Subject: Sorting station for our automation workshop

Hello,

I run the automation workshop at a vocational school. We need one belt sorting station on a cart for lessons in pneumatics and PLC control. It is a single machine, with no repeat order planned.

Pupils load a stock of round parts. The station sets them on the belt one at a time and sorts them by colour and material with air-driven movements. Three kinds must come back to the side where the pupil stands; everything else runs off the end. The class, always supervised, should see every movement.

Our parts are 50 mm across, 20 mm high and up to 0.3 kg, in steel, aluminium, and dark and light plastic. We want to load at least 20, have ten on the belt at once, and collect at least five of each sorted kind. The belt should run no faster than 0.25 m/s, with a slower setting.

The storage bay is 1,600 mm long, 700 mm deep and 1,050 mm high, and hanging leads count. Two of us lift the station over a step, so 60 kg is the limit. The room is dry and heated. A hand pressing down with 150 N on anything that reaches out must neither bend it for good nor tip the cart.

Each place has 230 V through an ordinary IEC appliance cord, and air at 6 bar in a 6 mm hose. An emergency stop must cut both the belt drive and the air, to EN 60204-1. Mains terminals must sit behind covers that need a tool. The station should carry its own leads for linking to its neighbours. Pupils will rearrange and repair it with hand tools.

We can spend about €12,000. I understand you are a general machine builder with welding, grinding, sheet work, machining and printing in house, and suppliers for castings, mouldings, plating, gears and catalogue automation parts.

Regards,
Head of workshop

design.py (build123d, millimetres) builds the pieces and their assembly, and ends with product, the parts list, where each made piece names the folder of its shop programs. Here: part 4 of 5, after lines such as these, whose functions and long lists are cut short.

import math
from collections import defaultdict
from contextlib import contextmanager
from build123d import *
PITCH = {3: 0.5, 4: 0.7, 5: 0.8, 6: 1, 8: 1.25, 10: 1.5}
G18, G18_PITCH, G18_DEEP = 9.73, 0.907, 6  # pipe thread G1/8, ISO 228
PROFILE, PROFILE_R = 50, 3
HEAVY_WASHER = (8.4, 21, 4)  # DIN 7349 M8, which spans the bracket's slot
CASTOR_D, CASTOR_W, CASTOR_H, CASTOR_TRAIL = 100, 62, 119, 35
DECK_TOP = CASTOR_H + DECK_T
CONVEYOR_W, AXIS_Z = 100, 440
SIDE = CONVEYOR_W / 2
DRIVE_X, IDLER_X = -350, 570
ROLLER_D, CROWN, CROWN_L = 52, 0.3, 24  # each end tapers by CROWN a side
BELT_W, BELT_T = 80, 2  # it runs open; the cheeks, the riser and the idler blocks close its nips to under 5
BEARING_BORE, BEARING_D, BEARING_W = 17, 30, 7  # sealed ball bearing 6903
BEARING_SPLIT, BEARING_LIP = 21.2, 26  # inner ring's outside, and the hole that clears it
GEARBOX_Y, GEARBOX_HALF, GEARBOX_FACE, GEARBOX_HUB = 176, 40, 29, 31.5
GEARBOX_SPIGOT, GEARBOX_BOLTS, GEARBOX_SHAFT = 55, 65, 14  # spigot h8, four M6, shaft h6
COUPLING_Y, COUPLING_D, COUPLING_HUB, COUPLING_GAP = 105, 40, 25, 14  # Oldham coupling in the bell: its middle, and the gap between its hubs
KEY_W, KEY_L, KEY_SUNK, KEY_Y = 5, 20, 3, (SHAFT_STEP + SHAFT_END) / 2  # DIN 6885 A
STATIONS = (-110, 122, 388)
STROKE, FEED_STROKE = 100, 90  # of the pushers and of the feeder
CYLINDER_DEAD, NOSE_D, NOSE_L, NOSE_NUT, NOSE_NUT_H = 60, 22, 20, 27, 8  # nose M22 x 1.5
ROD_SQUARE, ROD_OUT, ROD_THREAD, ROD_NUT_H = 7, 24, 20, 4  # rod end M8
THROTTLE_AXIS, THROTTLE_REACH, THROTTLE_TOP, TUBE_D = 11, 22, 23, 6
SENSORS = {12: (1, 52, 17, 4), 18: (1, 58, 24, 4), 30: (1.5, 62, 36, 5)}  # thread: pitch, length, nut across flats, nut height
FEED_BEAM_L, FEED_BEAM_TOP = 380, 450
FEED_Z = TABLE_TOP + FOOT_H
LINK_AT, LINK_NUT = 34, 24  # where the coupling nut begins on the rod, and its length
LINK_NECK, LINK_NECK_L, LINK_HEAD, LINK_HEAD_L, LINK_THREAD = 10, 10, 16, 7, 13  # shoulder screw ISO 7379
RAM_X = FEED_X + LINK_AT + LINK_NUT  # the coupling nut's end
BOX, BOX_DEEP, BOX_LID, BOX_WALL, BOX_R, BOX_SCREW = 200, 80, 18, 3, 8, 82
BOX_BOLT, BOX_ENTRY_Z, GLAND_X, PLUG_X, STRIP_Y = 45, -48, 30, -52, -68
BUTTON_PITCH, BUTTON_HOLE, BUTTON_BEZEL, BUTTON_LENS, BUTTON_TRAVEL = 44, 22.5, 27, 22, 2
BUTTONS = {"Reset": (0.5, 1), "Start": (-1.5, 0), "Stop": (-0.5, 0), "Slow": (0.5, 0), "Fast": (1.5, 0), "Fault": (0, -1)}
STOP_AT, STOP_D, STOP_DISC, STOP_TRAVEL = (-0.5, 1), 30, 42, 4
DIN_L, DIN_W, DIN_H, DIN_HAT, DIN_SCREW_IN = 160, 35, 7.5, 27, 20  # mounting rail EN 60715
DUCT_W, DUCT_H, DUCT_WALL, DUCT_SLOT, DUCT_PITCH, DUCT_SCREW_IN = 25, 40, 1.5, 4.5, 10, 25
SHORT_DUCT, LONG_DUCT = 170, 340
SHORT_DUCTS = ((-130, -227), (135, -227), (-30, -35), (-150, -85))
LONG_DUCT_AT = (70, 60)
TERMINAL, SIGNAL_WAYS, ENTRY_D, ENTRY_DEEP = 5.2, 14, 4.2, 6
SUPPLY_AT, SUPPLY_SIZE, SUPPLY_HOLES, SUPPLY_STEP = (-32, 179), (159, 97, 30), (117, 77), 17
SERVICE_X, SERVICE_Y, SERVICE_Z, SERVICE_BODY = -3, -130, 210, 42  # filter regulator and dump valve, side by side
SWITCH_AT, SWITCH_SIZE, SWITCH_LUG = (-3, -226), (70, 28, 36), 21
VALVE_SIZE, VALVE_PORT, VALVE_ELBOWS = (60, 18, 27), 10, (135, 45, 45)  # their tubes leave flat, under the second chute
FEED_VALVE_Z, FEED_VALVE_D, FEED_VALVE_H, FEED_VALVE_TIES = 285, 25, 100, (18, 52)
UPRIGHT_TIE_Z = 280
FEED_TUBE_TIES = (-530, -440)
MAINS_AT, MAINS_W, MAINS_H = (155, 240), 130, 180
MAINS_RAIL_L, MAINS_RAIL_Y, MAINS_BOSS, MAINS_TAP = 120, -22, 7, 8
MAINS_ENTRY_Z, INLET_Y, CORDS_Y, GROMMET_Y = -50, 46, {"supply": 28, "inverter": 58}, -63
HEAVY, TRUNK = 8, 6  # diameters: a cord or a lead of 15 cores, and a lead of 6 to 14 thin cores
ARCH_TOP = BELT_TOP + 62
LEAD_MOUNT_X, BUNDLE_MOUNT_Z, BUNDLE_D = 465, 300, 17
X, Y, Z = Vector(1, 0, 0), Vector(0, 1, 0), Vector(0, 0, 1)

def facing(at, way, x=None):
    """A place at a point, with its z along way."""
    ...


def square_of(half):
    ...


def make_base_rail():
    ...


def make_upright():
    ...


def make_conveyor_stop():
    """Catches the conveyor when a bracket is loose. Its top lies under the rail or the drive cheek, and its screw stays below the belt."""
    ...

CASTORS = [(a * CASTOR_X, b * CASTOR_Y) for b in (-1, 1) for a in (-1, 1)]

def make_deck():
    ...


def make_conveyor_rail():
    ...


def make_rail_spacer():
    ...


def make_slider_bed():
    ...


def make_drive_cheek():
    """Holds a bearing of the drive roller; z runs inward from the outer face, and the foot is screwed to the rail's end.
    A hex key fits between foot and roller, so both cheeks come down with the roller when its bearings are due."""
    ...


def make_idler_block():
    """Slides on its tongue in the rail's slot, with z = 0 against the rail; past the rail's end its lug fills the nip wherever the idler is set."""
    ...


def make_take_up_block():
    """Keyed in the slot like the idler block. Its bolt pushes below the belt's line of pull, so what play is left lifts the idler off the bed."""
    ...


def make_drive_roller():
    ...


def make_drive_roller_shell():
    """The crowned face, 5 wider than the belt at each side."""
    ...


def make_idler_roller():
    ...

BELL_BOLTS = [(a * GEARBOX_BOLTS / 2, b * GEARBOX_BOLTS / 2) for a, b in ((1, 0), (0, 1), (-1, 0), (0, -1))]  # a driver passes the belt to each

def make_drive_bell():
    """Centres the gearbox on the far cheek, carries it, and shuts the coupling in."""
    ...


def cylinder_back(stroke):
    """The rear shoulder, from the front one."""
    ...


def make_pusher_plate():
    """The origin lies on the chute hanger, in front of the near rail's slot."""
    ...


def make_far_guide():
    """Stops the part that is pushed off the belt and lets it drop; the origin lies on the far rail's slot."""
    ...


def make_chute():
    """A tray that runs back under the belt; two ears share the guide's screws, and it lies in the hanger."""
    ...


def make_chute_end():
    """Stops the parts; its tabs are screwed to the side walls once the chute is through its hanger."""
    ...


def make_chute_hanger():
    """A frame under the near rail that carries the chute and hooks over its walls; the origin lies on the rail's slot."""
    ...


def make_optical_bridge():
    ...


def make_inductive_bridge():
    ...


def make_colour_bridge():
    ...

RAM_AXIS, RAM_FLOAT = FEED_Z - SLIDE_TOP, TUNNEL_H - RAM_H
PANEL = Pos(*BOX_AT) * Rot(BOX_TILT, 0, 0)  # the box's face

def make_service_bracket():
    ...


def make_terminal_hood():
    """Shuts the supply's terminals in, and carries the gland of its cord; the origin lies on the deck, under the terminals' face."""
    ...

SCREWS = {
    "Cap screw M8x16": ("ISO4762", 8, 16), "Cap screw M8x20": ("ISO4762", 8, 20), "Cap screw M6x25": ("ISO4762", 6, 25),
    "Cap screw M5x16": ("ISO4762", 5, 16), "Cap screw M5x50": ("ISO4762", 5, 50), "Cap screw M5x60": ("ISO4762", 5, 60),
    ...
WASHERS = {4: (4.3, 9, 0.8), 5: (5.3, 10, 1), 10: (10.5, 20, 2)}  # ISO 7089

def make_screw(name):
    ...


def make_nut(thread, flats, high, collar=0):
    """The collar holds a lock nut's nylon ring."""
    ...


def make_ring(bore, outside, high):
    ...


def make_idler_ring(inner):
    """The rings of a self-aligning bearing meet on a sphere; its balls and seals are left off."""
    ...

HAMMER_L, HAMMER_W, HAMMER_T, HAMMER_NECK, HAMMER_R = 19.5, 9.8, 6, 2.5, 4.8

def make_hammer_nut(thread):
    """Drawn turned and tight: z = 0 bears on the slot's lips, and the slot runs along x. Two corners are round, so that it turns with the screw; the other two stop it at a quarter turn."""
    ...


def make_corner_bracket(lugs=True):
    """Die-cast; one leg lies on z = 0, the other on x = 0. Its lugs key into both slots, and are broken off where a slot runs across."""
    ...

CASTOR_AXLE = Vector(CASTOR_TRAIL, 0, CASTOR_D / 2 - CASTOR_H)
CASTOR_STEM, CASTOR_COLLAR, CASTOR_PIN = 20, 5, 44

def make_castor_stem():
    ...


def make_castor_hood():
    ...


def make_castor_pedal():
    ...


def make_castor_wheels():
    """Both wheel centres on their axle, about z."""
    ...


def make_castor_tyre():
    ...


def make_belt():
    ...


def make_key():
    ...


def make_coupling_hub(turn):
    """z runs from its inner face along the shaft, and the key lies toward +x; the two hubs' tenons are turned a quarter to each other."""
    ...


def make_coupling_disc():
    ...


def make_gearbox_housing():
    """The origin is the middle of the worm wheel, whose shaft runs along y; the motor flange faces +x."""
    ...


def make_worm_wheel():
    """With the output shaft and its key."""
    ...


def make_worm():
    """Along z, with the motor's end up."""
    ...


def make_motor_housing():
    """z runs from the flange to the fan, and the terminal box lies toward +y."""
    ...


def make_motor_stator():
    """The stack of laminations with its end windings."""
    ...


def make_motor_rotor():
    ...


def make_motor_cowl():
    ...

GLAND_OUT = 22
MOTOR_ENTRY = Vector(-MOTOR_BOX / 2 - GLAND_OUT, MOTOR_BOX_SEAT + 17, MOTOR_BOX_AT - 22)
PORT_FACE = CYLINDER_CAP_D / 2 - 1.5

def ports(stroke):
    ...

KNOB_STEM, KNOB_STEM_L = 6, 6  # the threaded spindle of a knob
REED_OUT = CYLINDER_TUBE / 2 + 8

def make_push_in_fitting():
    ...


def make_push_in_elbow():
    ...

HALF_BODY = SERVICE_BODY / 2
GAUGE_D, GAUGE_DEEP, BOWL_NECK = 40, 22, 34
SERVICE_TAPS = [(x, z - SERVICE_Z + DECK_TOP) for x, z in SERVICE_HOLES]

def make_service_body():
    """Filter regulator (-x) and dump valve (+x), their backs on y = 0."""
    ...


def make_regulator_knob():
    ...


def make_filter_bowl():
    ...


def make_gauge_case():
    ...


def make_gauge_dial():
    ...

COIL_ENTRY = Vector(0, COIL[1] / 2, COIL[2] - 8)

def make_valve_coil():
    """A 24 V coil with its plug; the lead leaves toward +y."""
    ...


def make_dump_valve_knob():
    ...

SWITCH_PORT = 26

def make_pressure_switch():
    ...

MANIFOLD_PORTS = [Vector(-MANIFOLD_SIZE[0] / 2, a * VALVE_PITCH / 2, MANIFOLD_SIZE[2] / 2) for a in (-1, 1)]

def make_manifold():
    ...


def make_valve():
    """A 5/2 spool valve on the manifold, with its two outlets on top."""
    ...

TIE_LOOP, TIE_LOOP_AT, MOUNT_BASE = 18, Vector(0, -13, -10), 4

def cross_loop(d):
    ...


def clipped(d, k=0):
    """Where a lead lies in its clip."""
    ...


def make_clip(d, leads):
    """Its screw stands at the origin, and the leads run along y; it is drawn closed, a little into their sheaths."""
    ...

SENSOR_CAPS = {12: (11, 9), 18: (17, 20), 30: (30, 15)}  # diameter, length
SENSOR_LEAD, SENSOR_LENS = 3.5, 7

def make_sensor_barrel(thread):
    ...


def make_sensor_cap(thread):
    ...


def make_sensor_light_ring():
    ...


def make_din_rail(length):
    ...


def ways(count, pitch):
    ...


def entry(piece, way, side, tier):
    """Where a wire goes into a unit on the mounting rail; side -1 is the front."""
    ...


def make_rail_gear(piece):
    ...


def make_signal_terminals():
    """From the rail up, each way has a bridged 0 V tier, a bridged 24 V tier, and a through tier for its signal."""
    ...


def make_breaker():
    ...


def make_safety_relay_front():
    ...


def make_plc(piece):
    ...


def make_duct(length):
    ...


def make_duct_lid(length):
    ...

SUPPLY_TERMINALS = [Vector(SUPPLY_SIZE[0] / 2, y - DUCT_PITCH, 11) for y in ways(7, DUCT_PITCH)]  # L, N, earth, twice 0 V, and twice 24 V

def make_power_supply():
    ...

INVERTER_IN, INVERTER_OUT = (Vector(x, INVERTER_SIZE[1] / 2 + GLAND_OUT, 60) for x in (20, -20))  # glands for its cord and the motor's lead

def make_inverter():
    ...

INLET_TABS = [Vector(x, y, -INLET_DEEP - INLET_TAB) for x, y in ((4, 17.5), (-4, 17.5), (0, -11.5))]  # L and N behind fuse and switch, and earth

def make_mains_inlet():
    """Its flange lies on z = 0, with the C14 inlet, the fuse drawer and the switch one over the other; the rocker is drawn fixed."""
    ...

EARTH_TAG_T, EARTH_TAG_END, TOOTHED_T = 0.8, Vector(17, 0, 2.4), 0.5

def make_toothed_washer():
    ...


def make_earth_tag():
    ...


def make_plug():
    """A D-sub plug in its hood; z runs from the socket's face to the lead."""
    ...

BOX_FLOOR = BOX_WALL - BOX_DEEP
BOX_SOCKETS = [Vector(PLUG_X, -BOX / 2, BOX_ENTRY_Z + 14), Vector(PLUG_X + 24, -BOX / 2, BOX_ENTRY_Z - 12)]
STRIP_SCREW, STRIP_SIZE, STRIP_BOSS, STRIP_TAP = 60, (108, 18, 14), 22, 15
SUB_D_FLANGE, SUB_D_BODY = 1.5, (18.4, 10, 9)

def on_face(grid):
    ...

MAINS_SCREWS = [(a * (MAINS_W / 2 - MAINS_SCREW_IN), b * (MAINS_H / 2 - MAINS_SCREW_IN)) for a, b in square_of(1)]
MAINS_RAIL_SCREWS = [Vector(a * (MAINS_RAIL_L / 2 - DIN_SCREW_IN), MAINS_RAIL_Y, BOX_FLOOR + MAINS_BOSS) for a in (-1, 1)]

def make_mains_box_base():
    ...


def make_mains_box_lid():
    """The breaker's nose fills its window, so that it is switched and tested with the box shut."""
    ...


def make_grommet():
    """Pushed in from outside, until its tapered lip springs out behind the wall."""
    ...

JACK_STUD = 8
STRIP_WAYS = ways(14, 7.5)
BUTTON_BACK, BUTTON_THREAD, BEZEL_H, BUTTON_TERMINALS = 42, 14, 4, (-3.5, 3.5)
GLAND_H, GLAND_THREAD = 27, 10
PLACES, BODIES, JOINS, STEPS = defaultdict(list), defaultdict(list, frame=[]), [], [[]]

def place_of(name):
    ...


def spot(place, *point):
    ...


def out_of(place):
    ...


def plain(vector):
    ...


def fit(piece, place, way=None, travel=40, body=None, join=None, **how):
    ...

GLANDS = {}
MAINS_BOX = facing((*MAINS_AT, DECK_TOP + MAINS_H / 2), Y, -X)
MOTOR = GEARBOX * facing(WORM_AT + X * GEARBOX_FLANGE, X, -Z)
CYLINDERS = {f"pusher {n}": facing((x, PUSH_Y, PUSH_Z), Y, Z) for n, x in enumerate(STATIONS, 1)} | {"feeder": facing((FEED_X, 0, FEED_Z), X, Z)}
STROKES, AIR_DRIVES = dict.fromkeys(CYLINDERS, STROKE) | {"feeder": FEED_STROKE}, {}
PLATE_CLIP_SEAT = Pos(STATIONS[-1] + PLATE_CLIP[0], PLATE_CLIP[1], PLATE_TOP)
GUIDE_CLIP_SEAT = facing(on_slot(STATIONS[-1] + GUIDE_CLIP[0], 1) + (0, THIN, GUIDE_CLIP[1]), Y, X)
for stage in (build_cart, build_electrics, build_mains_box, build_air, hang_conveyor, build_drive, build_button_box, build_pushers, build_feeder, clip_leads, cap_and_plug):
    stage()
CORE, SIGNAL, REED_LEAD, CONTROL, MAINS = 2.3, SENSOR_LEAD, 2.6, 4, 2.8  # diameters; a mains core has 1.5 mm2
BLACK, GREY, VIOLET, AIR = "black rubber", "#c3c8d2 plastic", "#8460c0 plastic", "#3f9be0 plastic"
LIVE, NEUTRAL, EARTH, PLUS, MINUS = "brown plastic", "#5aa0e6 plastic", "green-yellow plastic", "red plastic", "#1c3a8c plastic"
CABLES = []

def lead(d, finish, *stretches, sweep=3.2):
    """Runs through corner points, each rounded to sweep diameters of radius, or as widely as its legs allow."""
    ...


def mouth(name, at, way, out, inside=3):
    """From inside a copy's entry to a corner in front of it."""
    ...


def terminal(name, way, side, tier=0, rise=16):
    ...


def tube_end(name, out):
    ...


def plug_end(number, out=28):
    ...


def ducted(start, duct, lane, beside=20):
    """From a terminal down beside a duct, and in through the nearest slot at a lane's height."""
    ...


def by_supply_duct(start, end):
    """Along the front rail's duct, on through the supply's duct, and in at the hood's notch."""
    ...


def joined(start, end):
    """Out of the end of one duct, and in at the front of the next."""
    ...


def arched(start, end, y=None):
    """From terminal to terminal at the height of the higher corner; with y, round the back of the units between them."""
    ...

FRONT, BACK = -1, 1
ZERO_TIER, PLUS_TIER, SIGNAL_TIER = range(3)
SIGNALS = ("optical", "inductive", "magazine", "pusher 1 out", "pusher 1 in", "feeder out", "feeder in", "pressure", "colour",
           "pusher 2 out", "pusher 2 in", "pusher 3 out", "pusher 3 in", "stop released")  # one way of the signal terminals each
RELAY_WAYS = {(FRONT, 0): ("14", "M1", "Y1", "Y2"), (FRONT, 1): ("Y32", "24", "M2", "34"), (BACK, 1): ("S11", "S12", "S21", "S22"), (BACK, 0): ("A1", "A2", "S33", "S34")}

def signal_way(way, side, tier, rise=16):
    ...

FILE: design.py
def relay_way(mark, rise=16):
    (side, tier), marks = next(row for row in RELAY_WAYS.items() if mark in row[1])
    return terminal("Safety relay-1", marks.index(mark), side, tier, rise)


def supply_way(way):
    return mouth("Power supply-1", SUPPLY_TERMINALS[way], X, 10, ENTRY_DEEP)


MAINS_COLOURS, UPPER, LOWER = (LIVE, NEUTRAL, EARTH), BACK, FRONT
LEVELS = (-5.5, -9, -12.5, -19)  # under the mains box's lid, where its cores cross
CORD_END = 5  # so far a cord's sheath passes its gland
CORD_CORES = [(CORE / 2 + 0.5) * Y.rotate(Axis.Z, 120 * k) for k in (1, -1, 0)]
GROMMET_PITCH = 2.6  # five cores lie one over the other, to pass a slot of the long duct


def box_way(name, way, side, level, tier=0):
    """From a terminal in the mains box toward the lid."""
    inside, top = terminal(name, way, side, tier)
    return [inside, Vector(top.X, MAINS_AT[1] + LEVELS[level], top.Z)]


def by_lane(start, y):
    """On from a terminal in the mains box, up or down to a lane."""
    return [*start, Vector(start[-1].X, start[-1].Y, spot(MAINS_BOX, 0, y, 0).Z)]


def by_grommet(start, k):
    """Out of the mains box, and into the long duct."""
    *start, turn = by_lane(start, GROMMET_Y + (k - 2) * GROMMET_PITCH)
    return [*start, turn, *[Vector(x, MAINS_AT[1] + MAINS_ENTRY_Z, turn.Z) for x in (turn.X, LONG_DUCT_AT[0])]]


def cord_end(gland, out):
    return [spot(place_of(GLANDS[gland]), 0, 0, z) for z in (-GLAND_THREAD - CORD_END, GLAND_H + out)]


def cord_core(gland, k, out):
    """A core, from the end of a cord's sheath."""
    return [spot(place_of(GLANDS[gland]), CORD_CORES[k] - Z * (GLAND_THREAD + CORD_END + z)) for z in (0, out)]


def wire_mains_box():
    ends = (box_way("Breaker-1", 0, UPPER, 0), box_way("Breaker-1", 1, UPPER, 0), box_way("Earth terminal-5", 0, UPPER, 2))
    for finish, tab, out, end in zip(MAINS_COLOURS, INLET_TABS, (10, 18, 12), ends):
        start = mouth("Mains inlet-1", tab, -Z, out, 0)
        lead(MAINS, finish, start, start[1] + Y * 26, by_lane(end, 28)[::-1])
    for pole, finish in enumerate((LIVE, NEUTRAL)):
        lane = 4 * pole - 76
        lead(MAINS, finish, by_lane(box_way("Breaker-1", pole, LOWER, pole), lane), by_lane(box_way("Power terminals-2", 2 * pole + 1, LOWER, pole), lane)[::-1])
        start, end = box_way("Power terminals-2", 2 * pole, LOWER, 2), box_way("Contactor-1", pole + 2, LOWER, pole + 2)
        lead(MAINS, finish, start, (start[1].X, start[1].Y - 1.5 * pole, end[1].Z - 4), end[::-1])
    for cord, level, outs, ends in (("supply", 2, (22, 16, 10), (("Power terminals-2", 0), ("Power terminals-2", 2), ("Earth terminal-6", 0))),
                                    ("inverter", 0, (40, 29, 10), (("Contactor-1", 2), ("Contactor-1", 3), ("Earth terminal-7", 0)))):
        for k, (out, (name, way)) in enumerate(zip(outs, ends)):
            start, end = cord_core(cord, k, out), box_way(name, way, UPPER, level)
            lead(MAINS, MAINS_COLOURS[k], start, (start[1].X, end[1].Y, start[1].Z), end[::-1])
    way_out, tag = by_grommet(box_way("Earth terminal-5", 0, LOWER, 2), 0), mouth("Earth tag-2", EARTH_TAG_END, X, 10, ENTRY_DEEP)
    lead(MAINS, EARTH, way_out, [(x, tag[1].Y, way_out[-1].Z) for x in (LONG_DUCT_AT[0], LONG_DUCT_AT[0] + DUCT_W - 2)], tag[::-1])


def wire_mains():
    """Outside the mains box 230 V runs only in sheathed cords, each between two glands."""
    for cord, end in (("supply", cord_end("hood", 0)[0]), ("inverter", mouth("Inverter-1", INVERTER_IN, Y, 0, GLAND_OUT + ENTRY_DEEP)[0])):
        start = cord_end(cord, 0)[0]
        lead(HEAVY, GREY, start, (end.X, start.Y, start.Z), [(end.X, start.Y, end.Z)] if cord == "inverter" else [], end)
    for k, finish in enumerate(MAINS_COLOURS):
        lead(MAINS, finish, cord_core("hood", k, (6, 11, 7)[k]), mouth("Power supply-1", SUPPLY_TERMINALS[k], X, (23, 20, 13)[k], ENTRY_DEEP)[::-1])
    tag, top = mouth("Earth tag-1", EARTH_TAG_END, X, 32, ENTRY_DEEP), terminal("Earth terminal-1", 0, FRONT)
    lead(MAINS, EARTH, top, (tag[1].X, top[1].Y, top[1].Z), tag[::-1])
    motor, inverter = mouth("Motor terminal box-1", MOTOR_ENTRY, -X, 27, 50), mouth("Inverter-1", INVERTER_OUT, Y, 27, GLAND_OUT + ENTRY_DEEP)
    lead(HEAVY, GREY, motor, (-298, motor[1].Y, motor[1].Z), (-298, motor[1].Y, 330), (inverter[1].X, inverter[1].Y, 250), inverter[::-1])


def wire_24_volts():
    """Each polarity has a pair of the power terminals and a tier of the signal terminals to itself."""
    last = SIGNAL_WAYS - 1
    for k, (finish, tier, source, way) in enumerate(((PLUS, PLUS_TIER, terminal("Fuse terminal-1", 0, BACK), 5), (MINUS, ZERO_TIER, terminal("Power terminals-1", 2, BACK), 4))):
        lead(CORE, finish, by_supply_duct(ducted(source, 3, 1 - k, 25), supply_way(way)))
        lead(CORE, finish, joined(ducted(terminal("Power terminals-1", 2 * k + 1, BACK), 3, k + 2), ducted(signal_way(last, FRONT, tier), 2, k + 2, 26 - 6 * k)))
        lead(CORE, finish, arched(signal_way(last, BACK, tier), relay_way(("A1", "A2")[k], 12 + 6 * k)))
        lead(CORE, finish, arched(signal_way(last - 1, BACK, tier), terminal("Controller-1", k, BACK), 110 + 3 * k))
    lead(CORE, PLUS, ducted(terminal("Fuse terminal-1", 0, FRONT), 0, 0), ducted(terminal("Power terminals-1", 0, FRONT), 0, 0)[::-1])
    lead(CORE, MINUS, arched(signal_way(last - 2, BACK, ZERO_TIER), terminal("Output module-1", 0, BACK), 116))
    lead(CORE, EARTH, arched(terminal("Earth terminal-4", 0, BACK), signal_way(0, BACK, ZERO_TIER)))  # 0 V is earthed


def wire_stop_circuit():
    for k, (mark, finish) in enumerate((("14", PLUS), ("M1", MINUS), ("Y1", GREY), ("Y2", GREY))):  # to the contactor's coil A1 and A2, and its mirror contact 21 and 22
        way_out, end = by_grommet(box_way("Contactor-1", k, LOWER, 1, 1), k + 1), ducted(relay_way(mark), 2, 0, 29 - 3 * k)
        y, z = SHORT_DUCTS[2][1] + DUCT_PITCH / 2, way_out[-1].Z
        lead(CORE, finish, way_out, (LONG_DUCT_AT[0], y, z), (end[-1].X, y, z), (end[-2].X, end[-2].Y, z), end[-3::-1])
    lead(CONTROL, BLACK, mouth("Dump valve coil-1", COIL_ENTRY, Y, 20), (36, -30, 240), relay_way("24", 28)[::-1])
    lead(CORE, PLUS, arched(relay_way("34", 22), terminal("Output module-1", 4, FRONT)))  # the valves' load supply
    lead(CORE, GREY, arched(relay_way("Y32"), signal_way(SIGNALS.index("stop released"), FRONT, SIGNAL_TIER)))


def sensor_end(name, thread, out):
    return mouth(name, Z * (SENSOR_CAPS[thread][1] + (SENSOR_LENS if thread == 30 else 0)), Z, out, 3 + (SENSOR_LENS if thread == 30 else 0))


def reed_end(n, out=10):
    return mouth(f"Reed switch-{n}", -Y * REED_OUT, -Y, out, 2)


def through_tie(mount, k, low):
    """Straight down an upright, through the tie on it."""
    at = spot(place_of(mount), TIE_LOOP_AT) + X.rotate(Axis.Z, 51 * k) * 4.5
    return [(at.X, at.Y, UPRIGHT_TIE_Z + 60), (at.X, at.Y, low)]


def into_middle_duct(k):
    """From the left upright over the supply's duct, and in at the front of the middle duct."""
    (x, y), row = SHORT_DUCTS[2], -62 + 4 * (k % 2)
    slot, high, low = x + ways(SHORT_DUCT // DUCT_PITCH - 1, DUCT_PITCH)[k // 2], 174 + 3.5 * (k // 2), DECK_TOP + 11 + 3 * (k % 4 + 0.5)
    return [Vector(p) for p in ((-205, row, high), (slot, row, high), (slot, row, low), (slot, y, low))]


def from_left(signal):
    way = SIGNALS.index(signal)
    return [*into_middle_duct(way), *ducted(signal_way(way, FRONT, SIGNAL_TIER, 24), 2, way % 4 + 0.5, 26)[::-1]]


def from_right(signal):
    """From the right upright across the long duct, and in at the end of the middle one."""
    way, y = SIGNALS.index(signal), SHORT_DUCTS[2][1] - DUCT_PITCH / 2
    *end, low = ducted(signal_way(way, FRONT, SIGNAL_TIER, 24), 2, way % 7 * 1.2, 31)
    return [(240, y, low.Z + 35), (205, y, low.Z), (low.X, y, low.Z), *end[::-1]]


BUNDLES = (  # the two tubes of each pusher on their way to its valve; the reed switches' leads are tied to them
    [(-170, -178, 463), (-234, -153, 440), (-230, -119, 390), (-230, -119, 240), (-150, -74, 196), (0, -72, 196), (55, -38, 210)],
    [(185, -178, 470), (215, -153, 445), (205, -123, 400), (222, -112, 262)],
    [(335, -178, 463), (282, -161, 440), (280, -114, 390), (272, -114, 262), (244, -116, 208)],
)


def wire_signals():
    left, right = "Tie mount-3", "Tie mount-4"
    lead(SIGNAL, GREY, sensor_end("Optical sensor cap-1", 12, 18), (-256, -20, 572), (-252, -62, 525), (-236, -80, 484), (-238, -110, 458), through_tie(left, 0, 195), from_left("optical"), sweep=8)
    lead(SIGNAL, BLACK, sensor_end("Inductive sensor cap-1", 30, 26), (-28, -30, 600), (-24, -58, 545), (4, -66, 490), (-62, -90, 466),
         (-66, -112, 425), (-110, -130, 402), (-225, -110, 425), through_tie(left, 1, 195), from_left("inductive"), sweep=8)
    lead(SIGNAL, BLACK, sensor_end("Magazine sensor cap-1", 12, 14), (-300, -98, 490), (-278, -116, 462), (-244, -114, 420), through_tie(left, 2, 195), from_left("magazine"), sweep=8)
    lead(SIGNAL, GREY, sensor_end("Colour sensor cap-1", 18, 24), (222, -36, 592), (231, -62, 525), (231, -74, 476), (236, -110, 470), (244, -114, 420),
         through_tie(right, 0, 240), from_right("colour"), sweep=8)
    for k, end in enumerate(("out", "in")):
        start = reed_end(7 + k)
        lead(REED_LEAD, BLACK, start, (-486, 79 + 3 * k, 482), (-440, 104 + 3 * k, 462), (-420, 100 + 3 * k, 400), (-240, 3 * k, 385), through_tie(left, 5 + k, 195), from_left(f"feeder {end}"))
        for n, run in enumerate(BUNDLES):
            start, run, signal = reed_end(2 * n + k + 1), [Vector(p) for p in run[:4]], f"pusher {n + 1} {end}"
            beside = [p + (b - a).cross(Y).normalized() * (TUBE_D - REED_LEAD / 2) * (2 * k - 1) for a, p, b in zip([run[0], *run], run, [*run[1:], run[-1]])]
            under = [start[1] - Z * 20, (start[1].X, run[0].Y + 6 - 12 * k, 463), (run[0].X - 25, run[0].Y + 6 - 12 * k, 463)]
            under = under if n == 1 else [start[1] - Z * 16, (start[1].X, run[0].Y, 464 + 3 * k)]
            onward = [(-228, -90, 195), *from_left(signal)] if n == 0 else [(238, -108, 228), *from_right(signal)]
            lead(REED_LEAD, BLACK, start, under, beside, onward, sweep=14)
    switch, end = mouth("Pressure switch-1", (0, SWITCH_SIZE[1] / 2, 10), Y, 14), ducted(signal_way(SIGNALS.index("pressure"), FRONT, SIGNAL_TIER, 24), 2, 0, 31)
    lead(REED_LEAD, BLACK, switch, (45, -190, switch[1].Z), (45, end[-1].Y, end[-1].Z), end[::-1])
    trunk = arched(signal_way(SIGNAL_WAYS // 2, BACK, SIGNAL_TIER, 44), terminal("Input module-1", 2, BACK, 1), 122)  # a core for each signal
    lead(TRUNK, GREY, trunk[0] + Z * ENTRY_DEEP, trunk[1:-1], trunk[-1] + Z * ENTRY_DEEP)
    for k in range(3):
        coil, end = mouth(f"Valve coil-{k + 1}", COIL_ENTRY, Y, 14), terminal("Output module-1", k + 1, FRONT, rise=30)
        lead(CONTROL, BLACK, coil, (216 + 5 * k, coil[1].Y, coil[1].Z), (216 + 5 * k, -60, coil[1].Z), (end[1].X, -25, end[1].Z), end[::-1])
    feed, way_in = mouth("Feed valve-1", (FEED_VALVE_D / 2, -FEED_VALVE_D / 2, 0), -Z, 20), into_middle_duct(7)
    end, y, z = terminal("Output module-1", 0, FRONT, rise=30), SHORT_DUCTS[2][1] + DUCT_PITCH / 2, way_in[-1].Z
    lead(SIGNAL, BLACK, feed, (-236, -112, 200), (-228, -80, 185), way_in[:-1], (way_in[-1].X, y, z), (end[1].X, y, z), (end[1].X, -10, end[1].Z), end[::-1])


BUS_PLUG, LINK_PLUG, PANEL_PLUG, SPARE_PLUG, INVERTER_PLUGS, BOX_PLUG, LOOSE = 1, 2, 3, 4, (5, 6), 7, (8, 9, 10)


def coil_turn(k):
    """One turn of the spare length that hangs round the feed table: up the front, over it, and back under it."""
    x, wide = -634 + 11 * k, 4 * (k % 3)
    return [(x + 20, -128 - wide, 340 - wide), (x, -146 - wide, 440), (x, -90, 512 + wide), (x, 30, 516 + wide), (x + 6, 118, 485), (x + 14, 108, 385), (x + 26, 0, 328)]


def through_bundle(k):
    """Behind the far right upright, through the tie on it."""
    at = spot(place_of("Bundle mount-1"), cross_loop(BUNDLE_D) + ((4, 1.5), (-4, 1.5), (0, -5.3))[k])
    return at


def over_belt(k):
    """Through the clip on the third pusher's plate, in a stiff arch to the clip on its far guide, and down behind the chute."""
    near, far = (spot(seat, clipped(HEAVY, k)) for seat in (PLATE_CLIP_SEAT, GUIDE_CLIP_SEAT))
    tied = through_bundle(k)
    return [near - Y * 50, near + Y * 30, (near.X + 14, -80, ARCH_TOP), (far.X, far.Y, ARCH_TOP), far + Z * 5, far - Z * 13, (far.X - 4, 76, 400), (far.X - 14, tied.Y, tied.Z), tied]


def wire_box_and_bus():
    """Two twin leads reach each button, for its contact and its lamp; at the emergency stop they are the two channels."""
    for k, name in enumerate([f"Button body-{n}" for n in range(1, len(BUTTONS) + 1)] + ["Emergency stop body-1"]):
        for at, x in zip(BUTTON_TERMINALS, STRIP_WAYS[2 * (3, 0, 1, 4, 6, 5, 2)[k]:]):
            lead(3, GREY, mouth(name, (at, 0, -BUTTON_BACK), -Z, 24), spot(PANEL, x, -22, -66), mouth("Terminal strip-1", (x, STRIP_SIZE[1] / 2, 7), Y, 16)[::-1])
    gland = [spot(place_of(GLANDS["buttons"]), 0, 0, z) for z in (-BOX / 2 - STRIP_Y + STRIP_SIZE[1] / 2, GLAND_H, GLAND_H + 26)]
    lead(HEAVY, GREY, gland, (535, -340, 362), (480, -296, 350), over_belt(1), through_bundle(1) - X * 89, plug_end(PANEL_PLUG, 60)[::-1], sweep=8)
    lead(HEAVY, GREY, plug_end(LOOSE[0]), (481, -310, 357), (446, -300, 412), over_belt(0), through_bundle(0) - X * 53, plug_end(SPARE_PLUG, 68)[::-1], sweep=8)
    for k, corners in enumerate(([BOX_SOCKETS[0] + Y * 24, (-40, -55, -14)], [BOX_SOCKETS[1] + Y * 64, (-24, -36, -20)])):
        socket, strip = spot(place_of(f"Socket-{k + 1}"), 0, 0, -SUB_D_BODY[2]), mouth("Terminal strip-1", (STRIP_WAYS[4 + k], 0, STRIP_SIZE[2]), Z, 21, 0)
        lead(CONTROL, GREY, socket, [spot(PANEL, Vector(at)) for at in corners], strip[::-1])
    relay = mouth("Safety relay-1", entry("Safety relay", 2, BACK, 1), Z, 34, 0)  # six cores, to S11, S12, S21, S22, S33 and S34
    held, tied, clips = spot(place_of("Lead mount-1"), cross_loop(TRUNK)), through_bundle(2), [spot(at, clipped(TRUNK)) for at in PLACES["Lead clip"]]
    lead(TRUNK, GREY, plug_end(BOX_PLUG, 40), (520, -326, 304), (514, -280, 298), (470, -236, 322), held - Y * 50, held + Y * 60, (456, tied.Y, tied.Z), tied - X * 30,
         clips[0] + X * 35, clips[1] - X * 24, (clips[1].X - 24, clips[1].Y, relay[1].Z), relay[::-1])
    lead(HEAVY, VIOLET, plug_end(BUS_PLUG), (110, 136, 265), (-140, 136, 265), (-125, -95, 230), plug_end(INVERTER_PLUGS[1], 38)[::-1])
    tail = [(-290, 0, 300), (-355, -66, 372), (-420, -102, 343), (-490, -122, 338)]
    spill = [(-625, 82, 505), (-700, 45, 472), (-752, -20, 405), (-760, -55, 315), (-700, -45, 305), (-648, -100, 350), (-615, -116, 275)]
    lead(HEAVY, VIOLET, plug_end(INVERTER_PLUGS[0]), (-150, -85, 262), (-150, 10, 300), tail, (-558, -138, 378),
         coil_turn(6)[1:], coil_turn(3)[:3], spill, plug_end(LOOSE[1], 40)[::-1], sweep=12)
    lead(HEAVY, GREY, plug_end(LINK_PLUG, 40), (146, 148, 277), (-140, 148, 277), (-225, 10, 282), [Vector(p) + (4, -6, -6) for p in tail], (-548, -142, 374),
         coil_turn(7)[1:], coil_turn(5), coil_turn(4), coil_turn(2), coil_turn(0)[:-1], (-630, 0, 330), (-620, -92, 320), plug_end(LOOSE[2])[::-1], sweep=12)


def tie_pair(first, second, *near):
    """Ties two tubes together where they pass the given points."""
    for point in near:
        (one, way), (other, _) = (map(Vector, min(cable["through"], key=lambda p: (Vector(p[1]) - point).length)[1:]) for cable in (first, second))
        fit("Tube tie", facing((one + other) / 2, way, way.cross(other - one).cross(way)), in_place="tied")


def lay_tubes():
    inlet, outlet = tube_end("Push-in elbow-1", 22), tube_end("Push-in elbow-2", 10)
    lead(TUBE_D, AIR, inlet, (-100, -20, 262), (-250, 20, 270), (-380, -50, 345), (-418, -70, 234), (-430, -85, 150), (-409, -100, 85), sweep=12)
    lead(TUBE_D, AIR, outlet, tube_end("Push-in fitting-2", 32)[::-1])
    lead(TUBE_D, AIR, tube_end("Push-in fitting-1", 22), (66, -180, 178), tube_end("Push-in elbow-4", 20)[::-1])
    lead(TUBE_D, AIR, tube_end("Push-in elbow-3", 24), (-180, -220, 176), (-225, -190, 210), (-287.5, -125, 240), mouth("Feed valve-1", (-FEED_VALVE_D / 2, -FEED_VALVE_D / 2, 0), -Z, 20, 10)[::-1])
    for k in (0, 1):
        apart = TUBE_D * k
        for n, (x, run) in enumerate(zip(STATIONS, BUNDLES)):
            start = tube_end(f"Throttle banjo-{2 * n + k + 1}", 47)
            under = [] if n == 1 else [(x + 3, start[1].Y, 463)]
            lead(TUBE_D, AIR, start, under, [Vector(p) + Y * (TUBE_D / 2 - apart) for p in run], tube_end(f"Push-in elbow-{2 * n + k + 5}", (36, 58, 58)[n])[::-1], sweep=6)
        z = FEED_BEAM_TOP - PROFILE / 2 + TIE_LOOP_AT.Z + TUBE_D / 2 - apart
        start, valve = tube_end(f"Throttle banjo-{7 + k}", 21), mouth("Feed valve-1", ((0.5 - k) * FEED_VALVE_D, -FEED_VALVE_D / 2, FEED_VALVE_H), Z, z - FEED_VALVE_Z - FEED_VALVE_H, 10)
        lead(TUBE_D, AIR, start, (start[1].X, -113, 472), [(x, -113, z) for x in (start[1].X, *FEED_TUBE_TIES)], valve[::-1], sweep=4)
    for first, second, near in zip(CABLES[-8:-5], CABLES[-4:], ([(-184, -168, 458), (-232, -118, 350)], [(210, -122, 370)], [(325, -174, 457), (278, -111, 350)])):
        tie_pair(first, second, *near)
    for x in FEED_TUBE_TIES:
        fit("Tube tie", facing((x, -SIDE - PROFILE + TIE_LOOP_AT.Y, FEED_BEAM_TOP - PROFILE / 2 + TIE_LOOP_AT.Z), X, -Y), in_place="tied")


for stage in (wire_mains_box, wire_mains, wire_24_volts, wire_stop_circuit, wire_signals, wire_box_and_bus, lay_tubes):
    stage()


# ======== The list of pieces

BRIGHT, STAINLESS, ZINC, NICKEL = "aluminium", "stainless steel", "zinc steel", "nickel"
DARK, WHITE, RED, BLUE, PALE = "#1b1c1f plastic", "#f4f4f0 plastic", "#d8433c plastic", "#3f9be0 plastic", "#aab0ba plastic"
SHEET_ALLOY, BAR_ALLOY, PROFILE_ALLOY, INOX, ACETAL = "aluminium 5052-H32", "aluminium 6061-T6", "aluminium 6063-T6", "stainless steel 304", "acetal (POM)"

MADE = {
    PROFILE_ALLOY: ("Base rail", "Upright", "Feeder beam", "Panel beam", "Post", "Conveyor rail"),
    SHEET_ALLOY: ("Deck", "Conveyor stop", "Slider bed", "Pusher plate", "Cylinder foot", "Optical bridge", "Inductive bridge", "Colour bridge", "Magazine sensor bracket", "Feed table", "Panel bracket", "Service bracket"),
    BAR_ALLOY: ("Rail spacer", "Drive cheek", "Idler block", "Take-up block", "Drive bell", "Riser", "Magazine block", "Tube saddle", "Tube cap"),
    INOX: ("Far guide", "Chute", "Chute end", "Slide plate", "Chute hanger"),
    ACETAL: ("Jaw", "Ram"),
    "steel C45": ("Drive roller", "Drive roller shell", "Idler roller"),
    "acrylic": ("Magazine tube",),
    "ABS V0": ("Terminal hood",),
}
FINISHES = {"Jaw": RED, "Ram": WHITE, "Magazine tube": "clear", "Terminal hood": PALE, **dict.fromkeys(MADE["steel C45"], ZINC), **dict.fromkeys(MADE[INOX], STAINLESS)}
PIECES = {name: {"folder": name.lower().replace(" ", "_").replace("-", "_"), "material": material, "finish": FINISHES.get(name, BRIGHT)} for material, names in MADE.items() for name in names}


def thread(d, at, way, length, pitch=None, male=False):
    return {"male": male, "d": d, "pitch": pitch or PITCH[d], "from": plain(Vector(at)), "to": plain(Vector(at) + way * length)}


def pipe_port(at, way):
    return thread(G18, at, way, G18_DEEP + 1, G18_PITCH)


def spindle(at, way, male=False):
    return thread(KNOB_STEM, at, way, KNOB_STEM_L, male=male)


def unit(sold_as, parts, threads=None):
    """parts: material, finish and grams of each piece of one bought article."""
    for name, (material, finish, grams) in parts.items():
        PIECES[name] = {"bought": sold_as, "material": material, "finish": finish, "grams": grams}
    for name, listed in (threads or {}).items():
        PIECES[name]["threads"] = listed


def article(name, sold_as, material, finish, grams, *threads):
    unit(sold_as, {name: (material, finish, grams)}, {name: list(threads)} if threads else None)


PIECES |= {name: {"bought": f"{standard} M{d}x{length}", "finish": ZINC} for name, (standard, d, length) in SCREWS.items()}
PIECES |= {name: {"bought": sold_as} for name, sold_as in {
    "Nut M3": "ISO4032 M3", "Lock nut M4": "ISO10511 M4", "Lock nut M5": "ISO7040 M5", "Lock nut M10": "ISO7040 M10", "Rod nut": "ISO4035 M8",
    **{f"Washer M{size}": f"ISO7089 M{size}" for size in WASHERS},
    "Bearing inner ring": "BEARING 6903", "Bearing outer ring": "BEARING 6903"}.items()}
for size in (6, 8):
    article(f"Hammer nut M{size}", f"hammer nut with leaf spring for profile 50, slot 10, M{size}, steel", "steel", ZINC, 7, thread(size, Z * HAMMER_NECK, -Z, HAMMER_NECK + HAMMER_T))
article("Heavy washer M8", "heavy washer DIN 7349 M8, 8.4 x 21 x 4", "steel", ZINC, 9)
article("Corner bracket", "die-cast corner bracket 48 x 48 for slot 10", "aluminium", BRIGHT, 75)
article("Cross bracket", "die-cast corner bracket 48 x 48 for slot 10, lugs broken off", "aluminium", BRIGHT, 74)
article("End cap", "profile end cap 50 x 50 with a ribbed plug", "polyethylene", "#2a2d28 plastic", 12)
unit("twin-wheel castor 100, M10 x 20, 80 kg", {  # the right pair is the braked kind; its pedal is drawn fixed
    "Castor stem": ("steel", ZINC, 48), "Castor hood": ("PA6", DARK, 120), "Castor wheels": ("PA6", "#1d2333 plastic", 150),
    "Castor tyre": ("TPU", "#9aa0ac plastic", 45), "Castor pedal": ("PA6", DARK, 12)}, {"Castor stem": [thread(10, Z * CASTOR_STEM, -Z, CASTOR_STEM, male=True)]})
article("Belt", "conveyor belt 80 x 2 x 1997, PVC on polyester, with a flush spiral lace", "rubber", "#2c2f30 rubber", 380)
unit("self-aligning ball bearing 2200-2RS, 10 x 30 x 14, for 1.5 degrees", {"Idler bearing inner ring": ("steel", "steel", 21), "Idler bearing outer ring": ("steel", "steel", 27)})
article("Key", f"parallel key DIN 6885 A 5 x 5 x {KEY_L}", "steel C45", "steel", 4)
HUB_THREAD = thread(4, (-COUPLING_D / 2, 0, COUPLING_HUB / 2), X, (COUPLING_D - GEARBOX_SHAFT) / 2)
unit("Oldham coupling 40 x 64, bores 14 H7 with keyways, 18 N m, for 1.5 of offset and 1 degree", {
    "Coupling roller hub": ("aluminium", BRIGHT, 77), "Coupling gearbox hub": ("aluminium", BRIGHT, 77), "Coupling disc": (ACETAL, DARK, 17)},
    {"Coupling roller hub": [HUB_THREAD], "Coupling gearbox hub": [HUB_THREAD]})
unit("worm gearbox 030, 20:1, output shaft 14, with three-phase motor IEC 56 B14, 230 V 90 W, 1340 rpm", {
    "Gearbox housing": ("aluminium", BRIGHT, 620), "Worm wheel": ("bronze", "brass", 370), "Worm": ("steel", "steel", 110),
    "Output bearing inner ring": ("steel", "steel", 15), "Output bearing outer ring": ("steel", "steel", 27), "Output shaft seal": ("rubber NBR", BLACK, 8),
    "Worm bearing inner ring": ("steel", "steel", 6), "Worm bearing outer ring": ("steel", "steel", 11), "Worm shaft seal": ("rubber NBR", BLACK, 4),
    "Motor housing": ("aluminium", BRIGHT, 760), "Motor stator": ("steel", "copper", 1300), "Motor rotor": ("steel", "steel", 760),
    "Motor bearing inner ring": ("steel", "steel", 12), "Motor bearing outer ring": ("steel", "steel", 25),
    "Motor cowl": ("steel", ZINC, 110), "Motor terminal box": ("PA6", DARK, 90)},
    {"Gearbox housing": [thread(6, (x, -GEARBOX_FACE, z), Y, 11) for x, z in BELL_BOLTS]})
for kind, stroke, barrel_grams, rod_grams in (("Cylinder", STROKE, 172, 85), ("Feed cylinder", FEED_STROKE, 168, 81)):
    unit(f"round air cylinder ISO 6432 20 x {stroke}, non-rotating, magnetic piston, 188 N at 6 bar", {f"{kind} barrel": (INOX, STAINLESS, barrel_grams), f"{kind} rod": (INOX, "chrome", rod_grams)}, {
        f"{kind} barrel": [thread(NOSE_D, Z * NOSE_L, -Z, NOSE_L, 1.5, True), thread(NOSE_D, Z * (cylinder_back(stroke) - NOSE_L), Z, NOSE_L, 1.5, True),
                           *[pipe_port((0, PORT_FACE, z), -Y) for z in ports(stroke)]],
        f"{kind} rod": [thread(8, Z * (ROD_OUT + ROD_THREAD), -Z, ROD_THREAD, male=True)]})
article("Clamp liner", "self-adhesive EPDM sponge strip 20 x 3, cut to 98", "foam", BLACK, 1)
article("Coupling nut", f"coupling nut DIN 6334 M8 x {LINK_NUT}", "steel", ZINC, 19, thread(8, (0, 0, 0), Z, LINK_NUT))
article("Shoulder screw", "shoulder screw 10 x 10, M8, ISO 7379, 12.9", "steel", "blackened steel", 21, thread(8, -Z * LINK_THREAD, Z, LINK_THREAD, male=True))

article("Nose nut", "cylinder nose nut M22 x 1.5", "steel", ZINC, 16, thread(NOSE_D, (0, 0, 0), Z, NOSE_NUT_H, 1.5))
PIPE_STUD = thread(G18, -Z * G18_DEEP, Z, G18_DEEP, G18_PITCH, True)
unit("one-way throttle G1/8 for 6 mm tube", {"Throttle stud": ("brass", NICKEL, 14), "Throttle banjo": ("PBT", BLUE, 5), "Throttle knob": ("POM", "#d0506e plastic", 2)},
     {"Throttle stud": [PIPE_STUD, spindle(Z * THROTTLE_TOP, -Z)], "Throttle knob": [spindle(Z * THROTTLE_TOP, -Z, True)]})
article("Reed switch", "reed switch 24 V on a clip for 20 mm cylinders", "PA6", DARK, 8)
article("Push-in fitting", "push-in fitting G1/8 for 6 mm tube", "brass", BLUE, 9, PIPE_STUD)
article("Push-in elbow", "push-in elbow G1/8 for 6 mm tube", "PBT", "#2f62d8 plastic", 12, PIPE_STUD)
unit("air service unit G1/8: filter regulator 0.5 to 8 bar with gauge, and soft-start dump valve 24 V 2 W", {
    "Service body": ("aluminium", "#4a7fb5 paint", 300), "Regulator knob": ("POM", DARK, 35), "Filter bowl": ("PC", DARK, 25), "Gauge case": ("ABS", DARK, 45),
    "Gauge dial": ("aluminium", "#cfc6b8 paint", 3), "Dump valve coil": ("PA6", DARK, 55), "Dump valve knob": ("POM", "#4a1620 plastic", 8)},
    {"Service body": [*[pipe_port((a * SERVICE_BODY, -HALF_BODY, 0), -a * X) for a in (-1, 1)], *[thread(4, (x, 0, z), -Y, 8) for x, z in SERVICE_TAPS],
                      pipe_port((-HALF_BODY, -SERVICE_BODY, 0), Y), thread(BOWL_NECK, (-HALF_BODY, -HALF_BODY, -HALF_BODY), Z, G18_DEEP, 1),
                      spindle((-HALF_BODY, -HALF_BODY, HALF_BODY), -Z), spindle((HALF_BODY, -SERVICE_BODY, 0), Y)],
     "Regulator knob": [spindle((0, 0, 0), -Z, True)], "Dump valve knob": [spindle((0, 0, 0), -Z, True)],
     "Gauge case": [PIPE_STUD], "Filter bowl": [thread(BOWL_NECK, Z * G18_DEEP, -Z, G18_DEEP, 1, True)]})
article("Pressure switch", "pressure switch 0 to 10 bar, 24 V, with display", "PBT", WHITE, 70, *[pipe_port((a * SWITCH_PORT, 0, SWITCH_SIZE[2]), -Z) for a in (-1, 1)])
unit("valve manifold G1/8 with three 5/2 solenoid valves 24 V 2 W", {"Manifold": ("aluminium", BRIGHT, 300), "Valve": ("aluminium", BRIGHT, 65), "Valve coil": ("PA6", DARK, 55)},
     {"Manifold": [pipe_port(port, X) for port in MANIFOLD_PORTS], "Valve": [pipe_port((a * VALVE_PORT, 0, VALVE_SIZE[2]), -Z) for a in (-1, 1)]})
article("Feed valve", "twin 3/2 solenoid valve 24 V, 2 x 2 W, for 6 mm tube", "PA6", DARK, 160)
article("Valve tie", "cable tie 4.8 x 300", "PA6", WHITE, 2)
article("Tube tie", "cable tie 3.6 x 100", "PA6", WHITE, 0.5)
for name in ("Tie mount", "Lead mount", "Bundle mount"):
    article(name, "cable tie mount for slot 10, with its tie", "PA6", WHITE, 4)
article("Lead clip", "nylon P-clip 6 mm, 10 wide, M4", "PA6", WHITE, 0.6)
article("Twin clip", "nylon P-clip for two 8 mm leads, 10 wide, M4", "PA6", WHITE, 1)
for kind, size, sold_as, grams in (("Optical", 12, "diffuse optical sensor M12, 24 V PNP", 18), ("Colour", 18, "colour sensor M18, 24 V PNP", 45), ("Inductive", 30, "inductive sensor M30, 24 V PNP, range 10", 110),
                                   ("Magazine", 12, "optical sensor M12 with background suppression, 24 V PNP, range 30", 18)):
    fine, length, _, high = SENSORS[size]
    parts = {f"{kind} sensor": ("brass", NICKEL, grams), f"{kind} sensor cap": ("PBT", DARK, size / 3)} | ({"Inductive sensor light ring": ("PC", "#7cc4ee plastic", 5)} if size == 30 else {})
    unit(sold_as, parts, {f"{kind} sensor": [thread(size, (0, 0, 0), Z, length, fine, True)]})
    article(f"Sensor nut M{size}", f"sensor nut M{size} x {fine}", "brass", NICKEL, size / 2, thread(size, (0, 0, 0), Z, high, fine))
for name, length in (("Mounting rail", DIN_L), ("Mains rail", MAINS_RAIL_L)):
    article(name, f"mounting rail EN 60715, 35 x 7.5 x {length}", "steel", ZINC, round(0.34 * length))
for name, length in (("Short duct", SHORT_DUCT), ("Long duct", LONG_DUCT)):
    article(name, f"slotted wiring duct 25 x 40 x {length}", "PVC", PALE, round(0.17 * length))
    article(f"{name} lid", f"wiring duct lid 25 x {length}", "PVC", PALE, round(0.06 * length))
article("Earth terminal", "earth terminal 2.5 mm2 for mounting rail", "PA6", "#8fc048 plastic", 10)
article("Power terminals", "four terminals 2.5 mm2, 24 A, bridged in pairs", "PA6", PALE, 32)
article("Fuse terminal", "fuse terminal with a 5 x 20 fuse, 3.15 A slow", "PA6", PALE, 16)
article("Signal terminals", "fourteen three-tier sensor terminals 1.5 mm2: 0 V bridged, 24 V bridged, signal through", "PA6", WHITE, 170)
article("Breaker", "residual-current circuit breaker 230 V 6 A, 30 mA, two poles", "PA6", PALE, 200)
article("Contactor", "contactor 230 V 9 A with a mirror contact, coil 24 V 3 W", "PA6", PALE, 200)
unit("safety relay 24 V, two channels, with reset, feedback loop, three safe outputs 24 V 2 A and a status output", {"Safety relay": ("PA6", PALE, 170), "Safety relay front": ("PA6", "#f2e03a plastic", 12)})
article("Controller", "PLC 24 V 8 W with fieldbus master", "PC", "#33363d plastic", 260)
article("Input module", "PLC module 24 V: 16 inputs on terminals, 6 inputs and 6 lamp outputs on a 15-pin D-sub", "PC", "#33363d plastic", 100)
article("Output module", "PLC module, 8 outputs 24 V 0.5 A with a load supply of their own", "PC", "#33363d plastic", 100)
article("Power supply", "enclosed power supply 230 V to 24 V 6.5 A, 150 W, finger-safe terminals", "aluminium", BRIGHT, 480, *[thread(3, (a * SUPPLY_HOLES[0] / 2, b * SUPPLY_HOLES[1] / 2, 0), Z, 3) for a, b in square_of(1)])
article("Inverter", "frequency inverter 230 V 120 W, 0.9 A, with fieldbus, and a closed terminal room with two glands", "PC", DARK, 800)
article("Mains inlet", "mains inlet IEC 60320 C14 with switch and 4 A fuse, screwed", "PA6", DARK, 30)
article("Mains box base", "enclosure base 130 x 180 x 62, supplied with its holes and cut-outs", "ABS V0", PALE, 200, *[thread(4, (x, y, -BOX_LID), -Z, 12) for x, y in MAINS_SCREWS],
        *[thread(4, at, -Z, MAINS_TAP) for at in MAINS_RAIL_SCREWS])
article("Mains box lid", "enclosure lid 130 x 180 x 18, supplied with a window for two modules", "ABS V0", PALE, 100)
article("Grommet", "push-in grommet for a 20 mm hole in a 3 mm wall, bore 15", "rubber", BLACK, 2)
article("Toothed washer", "toothed lock washer DIN 6797 A M4", "spring steel", ZINC, 0.1)
article("Earth tag", "ring terminal M4, 1.5 mm2", "copper", "tin", 1)
article("Plug", "D-sub plug in a metallised hood", "zinc", NICKEL, 30)
article("Bridging plug", "D-sub bridging plug for the stop circuit", "ABS", "#6f8fc4 plastic", 15)
article("Socket", "D-sub panel socket", "steel", NICKEL, 8)
article("Jack post", "D-sub jack post with an M3 x 8 stud", "brass", NICKEL, 1, thread(3, -Z * JACK_STUD, Z, JACK_STUD, male=True))
article("Box base", "enclosure base 200 x 200 x 62, supplied with its holes and cut-outs", "ABS", WHITE, 330, *[thread(4, (x, y, -BOX_LID), -Z, 12) for x, y in square_of(BOX_SCREW)],
        *[thread(4, (a * STRIP_SCREW, STRIP_Y, BOX_FLOOR + STRIP_BOSS), -Z, STRIP_TAP) for a in (-1, 1)])
article("Box lid", "enclosure lid 200 x 200 x 18, supplied punched for 22 mm buttons", "ABS", WHITE, 180)
article("Terminal strip", "terminal strip, fourteen two-tier ways", "PA6", WHITE, 40)
BUTTON_NECK = thread(22, -Z * BUTTON_THREAD, Z, BUTTON_THREAD, 1, True)
unit("square lit push button 22 mm, 24 V", {"Button body": ("PA6", WHITE, 22), "Blue lens": ("PC", "#2f78e0 plastic", 3), "Green lens": ("PC", "#1f9a78 plastic", 3),
                                            "Red lens": ("PC", "#f0565e plastic", 3), "White lens": ("PC", "#e4ece8 plastic", 3)}, {"Button body": [BUTTON_NECK]})
unit("emergency stop 22 mm, latching, two break contacts", {"Emergency stop body": ("PA6", "#f5d32c plastic", 30), "Emergency stop head": ("PA6", "#e8402c plastic", 12)}, {"Emergency stop body": [BUTTON_NECK]})
article("Button nut", "ring nut M22 x 1", "PA6", DARK, 2, thread(22, (0, 0, 0), Z, 5, 1))
article("Gland", "cable gland M20 x 1.5", "PA6", "#d5e6ee plastic", 12, thread(20, -Z * GLAND_THREAD, Z, GLAND_THREAD, 1.5, True))
article("Gland nut", "gland lock nut M20 x 1.5", "PA6", PALE, 2, thread(20, (0, 0, 0), Z, 5, 1.5))


def copies(piece, shape):
    return [place * shape for place in PLACES[piece]]


def joint(kind, name, on, at, axis, **more):
    return {"name": name, "type": kind, "on": on, "moves": name, "at": plain(Vector(at)), "axis": plain(axis), **more}


JOINTS = [
    joint("hinge", "drive roller", "frame", (DRIVE_X, 0, AXIS_Z), Y), joint("hinge", "rotor", "frame", MOTOR.position, X), joint("hinge", "idler", "frame", (IDLER_X, 0, AXIS_Z), Y),
    *[joint("slide", name, "frame", at.position, out_of(at), range=[0, STROKES[name]]) for name, at in CYLINDERS.items()],
    joint("slide", "ram", "feeder", (RAM_X + LINK_NECK_L, 0, FEED_Z), Z, range=[0, RAM_FLOAT], holds_by="load"),  # it floats in its T-slot, and the stack presses it on the slide plate
    *[joint("hinge", f"castor {n}", "frame", (x, y, CASTOR_H), Z) for n, (x, y) in enumerate(CASTORS, 1)],
    *[joint("hinge", f"wheels {n}", f"castor {n}", Vector(x, y, CASTOR_H) + CASTOR_AXLE, Y) for n, (x, y) in enumerate(CASTORS, 1)],
    *[joint("slide", f"{name.lower()} button", "frame", spot(PANEL, on_face(grid)), -out_of(PANEL), range=[0, BUTTON_TRAVEL]) for name, grid in BUTTONS.items()],
    joint("slide", "emergency stop", "frame", spot(PANEL, on_face(STOP_AT)), -out_of(PANEL), range=[0, STOP_TRAVEL]),
]


def belt_turn(travel):
    """The drive roller's angle when the belt has gone so far."""
    return round(math.degrees(travel / (ROLLER_D / 2 + BELT_T)))


# The belt indexes by one station while the cylinders draw in; then a pusher throws its part off, and the feeder lays the next one on.
SHOW = [{"move": {"start button": BUTTON_TRAVEL}, "seconds": 0.2}, {"move": {"start button": 0, "feeder": FEED_STROKE}, "seconds": 0.4}]
DRAWN_IN = dict.fromkeys(CYLINDERS, 0)
for number, station in enumerate(STATIONS, 1):
    SHOW += [{"move": {"drive roller": belt_turn(station - DRIVE_X), **DRAWN_IN}, "seconds": 1.3, "steady": True},
             {"move": {f"pusher {number}": STROKE}, "seconds": 0.35}, {"move": {"feeder": FEED_STROKE}, "seconds": 0.35}]
SHOW += [{"move": DRAWN_IN, "seconds": 0.4}]

if __name__ == "__main__":
    assembly = Compound(children=[
        *copies("Deck", make_deck()),  # Deck
        *copies("Base rail", make_base_rail()),  # Base rail
        *copies("Hammer nut M8", make_hammer_nut(8)),  # Hammer nut M8
        *copies("Cap screw M8x16", make_screw("Cap screw M8x16")),  # Cap screw M8x16
        *copies("Castor stem", make_castor_stem()),  # Castor stem
        *copies("Castor hood", make_castor_hood()),  # Castor hood
        *copies("Castor wheels", make_castor_wheels()),  # Castor wheels
        *copies("Castor tyre", make_castor_tyre()),  # Castor tyre
        *copies("Castor pedal", make_castor_pedal()),  # Castor pedal
        *copies("Washer M10", make_ring(*WASHERS[10])),  # Washer M10
        *copies("Lock nut M10", make_nut(10, 16, 8.4, 3)),  # Lock nut M10
        *copies("Mounting rail", make_din_rail(DIN_L)),  # Mounting rail
        *copies("Button screw M4x8", make_screw("Button screw M4x8")),  # Button screw M4x8
        *copies("Short duct", make_duct(SHORT_DUCT)),  # Short duct
        *copies("Long duct", make_duct(LONG_DUCT)),  # Long duct
        *copies("Toothed washer", make_toothed_washer()),  # Toothed washer
        *copies("Earth tag", make_earth_tag()),  # Earth tag
        *copies("Lead clip", make_clip(TRUNK, 1)),  # Lead clip
        *copies("Power supply", make_power_supply()),  # Power supply
        *copies("Button screw M3x8", make_screw("Button screw M3x8")),  # Button screw M3x8
        *copies("Terminal hood", make_terminal_hood()),  # Terminal hood
        *copies("Cap screw M4x50", make_screw("Cap screw M4x50")),  # Cap screw M4x50
        *copies("Mains box base", make_mains_box_base()),  # Mains box base
        *copies("Mains inlet", make_mains_inlet()),  # Mains inlet
        *copies("Inlet screw", make_screw("Inlet screw")),  # Inlet screw
        *copies("Grommet", make_grommet()),  # Grommet
        *copies("Washer M4", make_ring(*WASHERS[4])),  # Washer M4
        *copies("Mains rail", make_din_rail(MAINS_RAIL_L)),  # Mains rail
        *copies("Mains box lid", make_mains_box_lid()),  # Mains box lid
        *copies("Inverter", make_inverter()),  # Inverter
        *copies("Pressure switch", make_pressure_switch()),  # Pressure switch
        *copies("Manifold", make_manifold()),  # Manifold
        *copies("Valve", make_valve()),  # Valve
        *copies("Valve coil", make_valve_coil()),  # Valve coil
        *copies("Earth terminal", make_rail_gear("Earth terminal")),  # Earth terminal
        *copies("Power terminals", make_rail_gear("Power terminals")),  # Power terminals
        *copies("Breaker", make_breaker()),  # Breaker
        *copies("Contactor", make_rail_gear("Contactor")),  # Contactor
        *copies("Fuse terminal", make_rail_gear("Fuse terminal")),  # Fuse terminal
        *copies("Signal terminals", make_signal_terminals()),  # Signal terminals
        *copies("Safety relay", make_rail_gear("Safety relay")),  # Safety relay
        *copies("Safety relay front", make_safety_relay_front()),  # Safety relay front
        *copies("Controller", make_plc("Controller")),  # Controller
        *copies("Input module", make_plc("Input module")),  # Input module
        *copies("Output module", make_plc("Output module")),  # Output module
        *copies("Short duct lid", make_duct_lid(SHORT_DUCT)),  # Short duct lid
        *copies("Long duct lid", make_duct_lid(LONG_DUCT)),  # Long duct lid
        *copies("Plug", make_plug()),  # Plug
        *copies("Service body", make_service_body()),  # Service body
        *copies("Regulator knob", make_regulator_knob()),  # Regulator knob
        *copies("Filter bowl", make_filter_bowl()),  # Filter bowl
        *copies("Gauge case", make_gauge_case()),  # Gauge case
        *copies("Gauge dial", make_gauge_dial()),  # Gauge dial
        *copies("Dump valve coil", make_valve_coil()),  # Dump valve coil
        *copies("Dump valve knob", make_dump_valve_knob()),  # Dump valve knob
        *copies("Push-in elbow", make_push_in_elbow()),  # Push-in elbow
        *copies("Service bracket", make_service_bracket()),  # Service bracket
        *copies("Push-in fitting", make_push_in_fitting()),  # Push-in fitting
        *copies("Upright", make_upright()),  # Upright
        *copies("Conveyor stop", make_conveyor_stop()),  # Conveyor stop
        *copies("Corner bracket", make_corner_bracket()),  # Corner bracket
        *copies("Heavy washer M8", make_ring(*HEAVY_WASHER)),  # Heavy washer M8
        *copies("Cap screw M8x20", make_screw("Cap screw M8x20")),  # Cap screw M8x20
        *copies("Conveyor rail", make_conveyor_rail()),  # Conveyor rail
        *copies("Drive cheek", make_drive_cheek()),  # Drive cheek
        *copies("Cheek screw, thread lock", make_screw("Cheek screw, thread lock")),  # Cheek screw, thread lock
        *copies("Rail spacer", make_rail_spacer()),  # Rail spacer
        *copies("Cap screw M5x16", make_screw("Cap screw M5x16")),  # Cap screw M5x16
        *copies("Drive roller", make_drive_roller()),  # Drive roller
        *copies("Drive roller shell", make_drive_roller_shell()),  # Drive roller shell
        *copies("Bearing inner ring", make_ring(BEARING_BORE, BEARING_SPLIT, BEARING_W)),  # Bearing inner ring
        *copies("Bearing outer ring", make_ring(BEARING_SPLIT, BEARING_D, BEARING_W)),  # Bearing outer ring
        *copies("Slider bed", make_slider_bed()),  # Slider bed
        *copies("Bed screw", make_screw("Bed screw")),  # Bed screw
        *copies("Idler roller", make_idler_roller()),  # Idler roller
        *copies("Idler bearing inner ring", make_idler_ring(inner=True)),  # Idler bearing inner ring
        *copies("Idler bearing outer ring", make_idler_ring(inner=False)),  # Idler bearing outer ring
        *copies("Hammer nut M6", make_hammer_nut(6)),  # Hammer nut M6
        *copies("Idler block", make_idler_block()),  # Idler block
        *copies("Hex screw M6x25", make_screw("Hex screw M6x25")),  # Hex screw M6x25
        *copies("Take-up screw", make_screw("Take-up screw")),  # Take-up screw
        *copies("Take-up block", make_take_up_block()),  # Take-up block
        *copies("Cap screw M6x25", make_screw("Cap screw M6x25")),  # Cap screw M6x25
        *copies("Belt", make_belt()),  # Belt
        *copies("Optical sensor", make_sensor_barrel(12)),  # Optical sensor
        *copies("Optical sensor cap", make_sensor_cap(12)),  # Optical sensor cap
        *copies("Sensor nut M12", make_nut(12, *SENSORS[12][2:])),  # Sensor nut M12
        *copies("Optical bridge", make_optical_bridge()),  # Optical bridge
        *copies("Cross bracket", make_corner_bracket(lugs=False)),  # Cross bracket
        *copies("Button screw M8x25", make_screw("Button screw M8x25")),  # Button screw M8x25
        *copies("Colour sensor", make_sensor_barrel(18)),  # Colour sensor
        *copies("Colour sensor cap", make_sensor_cap(18)),  # Colour sensor cap
        *copies("Sensor nut M18", make_nut(18, *SENSORS[18][2:])),  # Sensor nut M18
        *copies("Colour bridge", make_colour_bridge()),  # Colour bridge
        *copies("Inductive sensor", make_sensor_barrel(30)),  # Inductive sensor
        *copies("Inductive sensor cap", make_sensor_cap(30)),  # Inductive sensor cap
        *copies("Inductive sensor light ring", make_sensor_light_ring()),  # Inductive sensor light ring
        *copies("Sensor nut M30", make_nut(30, *SENSORS[30][2:])),  # Sensor nut M30
        *copies("Inductive bridge", make_inductive_bridge()),  # Inductive bridge
        *copies("Chute hanger", make_chute_hanger()),  # Chute hanger
        *copies("Pusher plate", make_pusher_plate()),  # Pusher plate
        *copies("Button screw M6x16", make_screw("Button screw M6x16")),  # Button screw M6x16
        *copies("Far guide", make_far_guide()),  # Far guide
        *copies("Chute", make_chute()),  # Chute
        *copies("Chute end", make_chute_end()),  # Chute end
        *copies("Button screw M4x10", make_screw("Button screw M4x10")),  # Button screw M4x10
        *copies("Lock nut M4", make_nut(4, 7, 3.2, 1.8)),  # Lock nut M4
        *copies("Drive bell", make_drive_bell()),  # Drive bell
        *copies("Bell screw, thread lock", make_screw("Bell screw, thread lock")),  # Bell screw, thread lock
        *copies("Key", make_key()),  # Key
        *copies("Coupling roller hub", make_coupling_hub(0)),  # Coupling roller hub
        *copies("Coupling gearbox hub", make_coupling_hub(90)),  # Coupling gearbox hub
        *copies("Coupling disc", make_coupling_disc()),  # Coupling disc
        *copies("Gearbox housing", make_gearbox_housing()),  # Gearbox housing
        *copies("Worm wheel", make_worm_wheel()),  # Worm wheel
        *copies("Worm", make_worm()),  # Worm
        *copies("Motor rotor", make_motor_rotor()),  # Motor rotor
        *copies("Motor housing", make_motor_housing()),  # Motor housing
        *copies("Motor stator", make_motor_stator()),  # Motor stator
        *copies("Motor cowl", make_motor_cowl()),  # Motor cowl
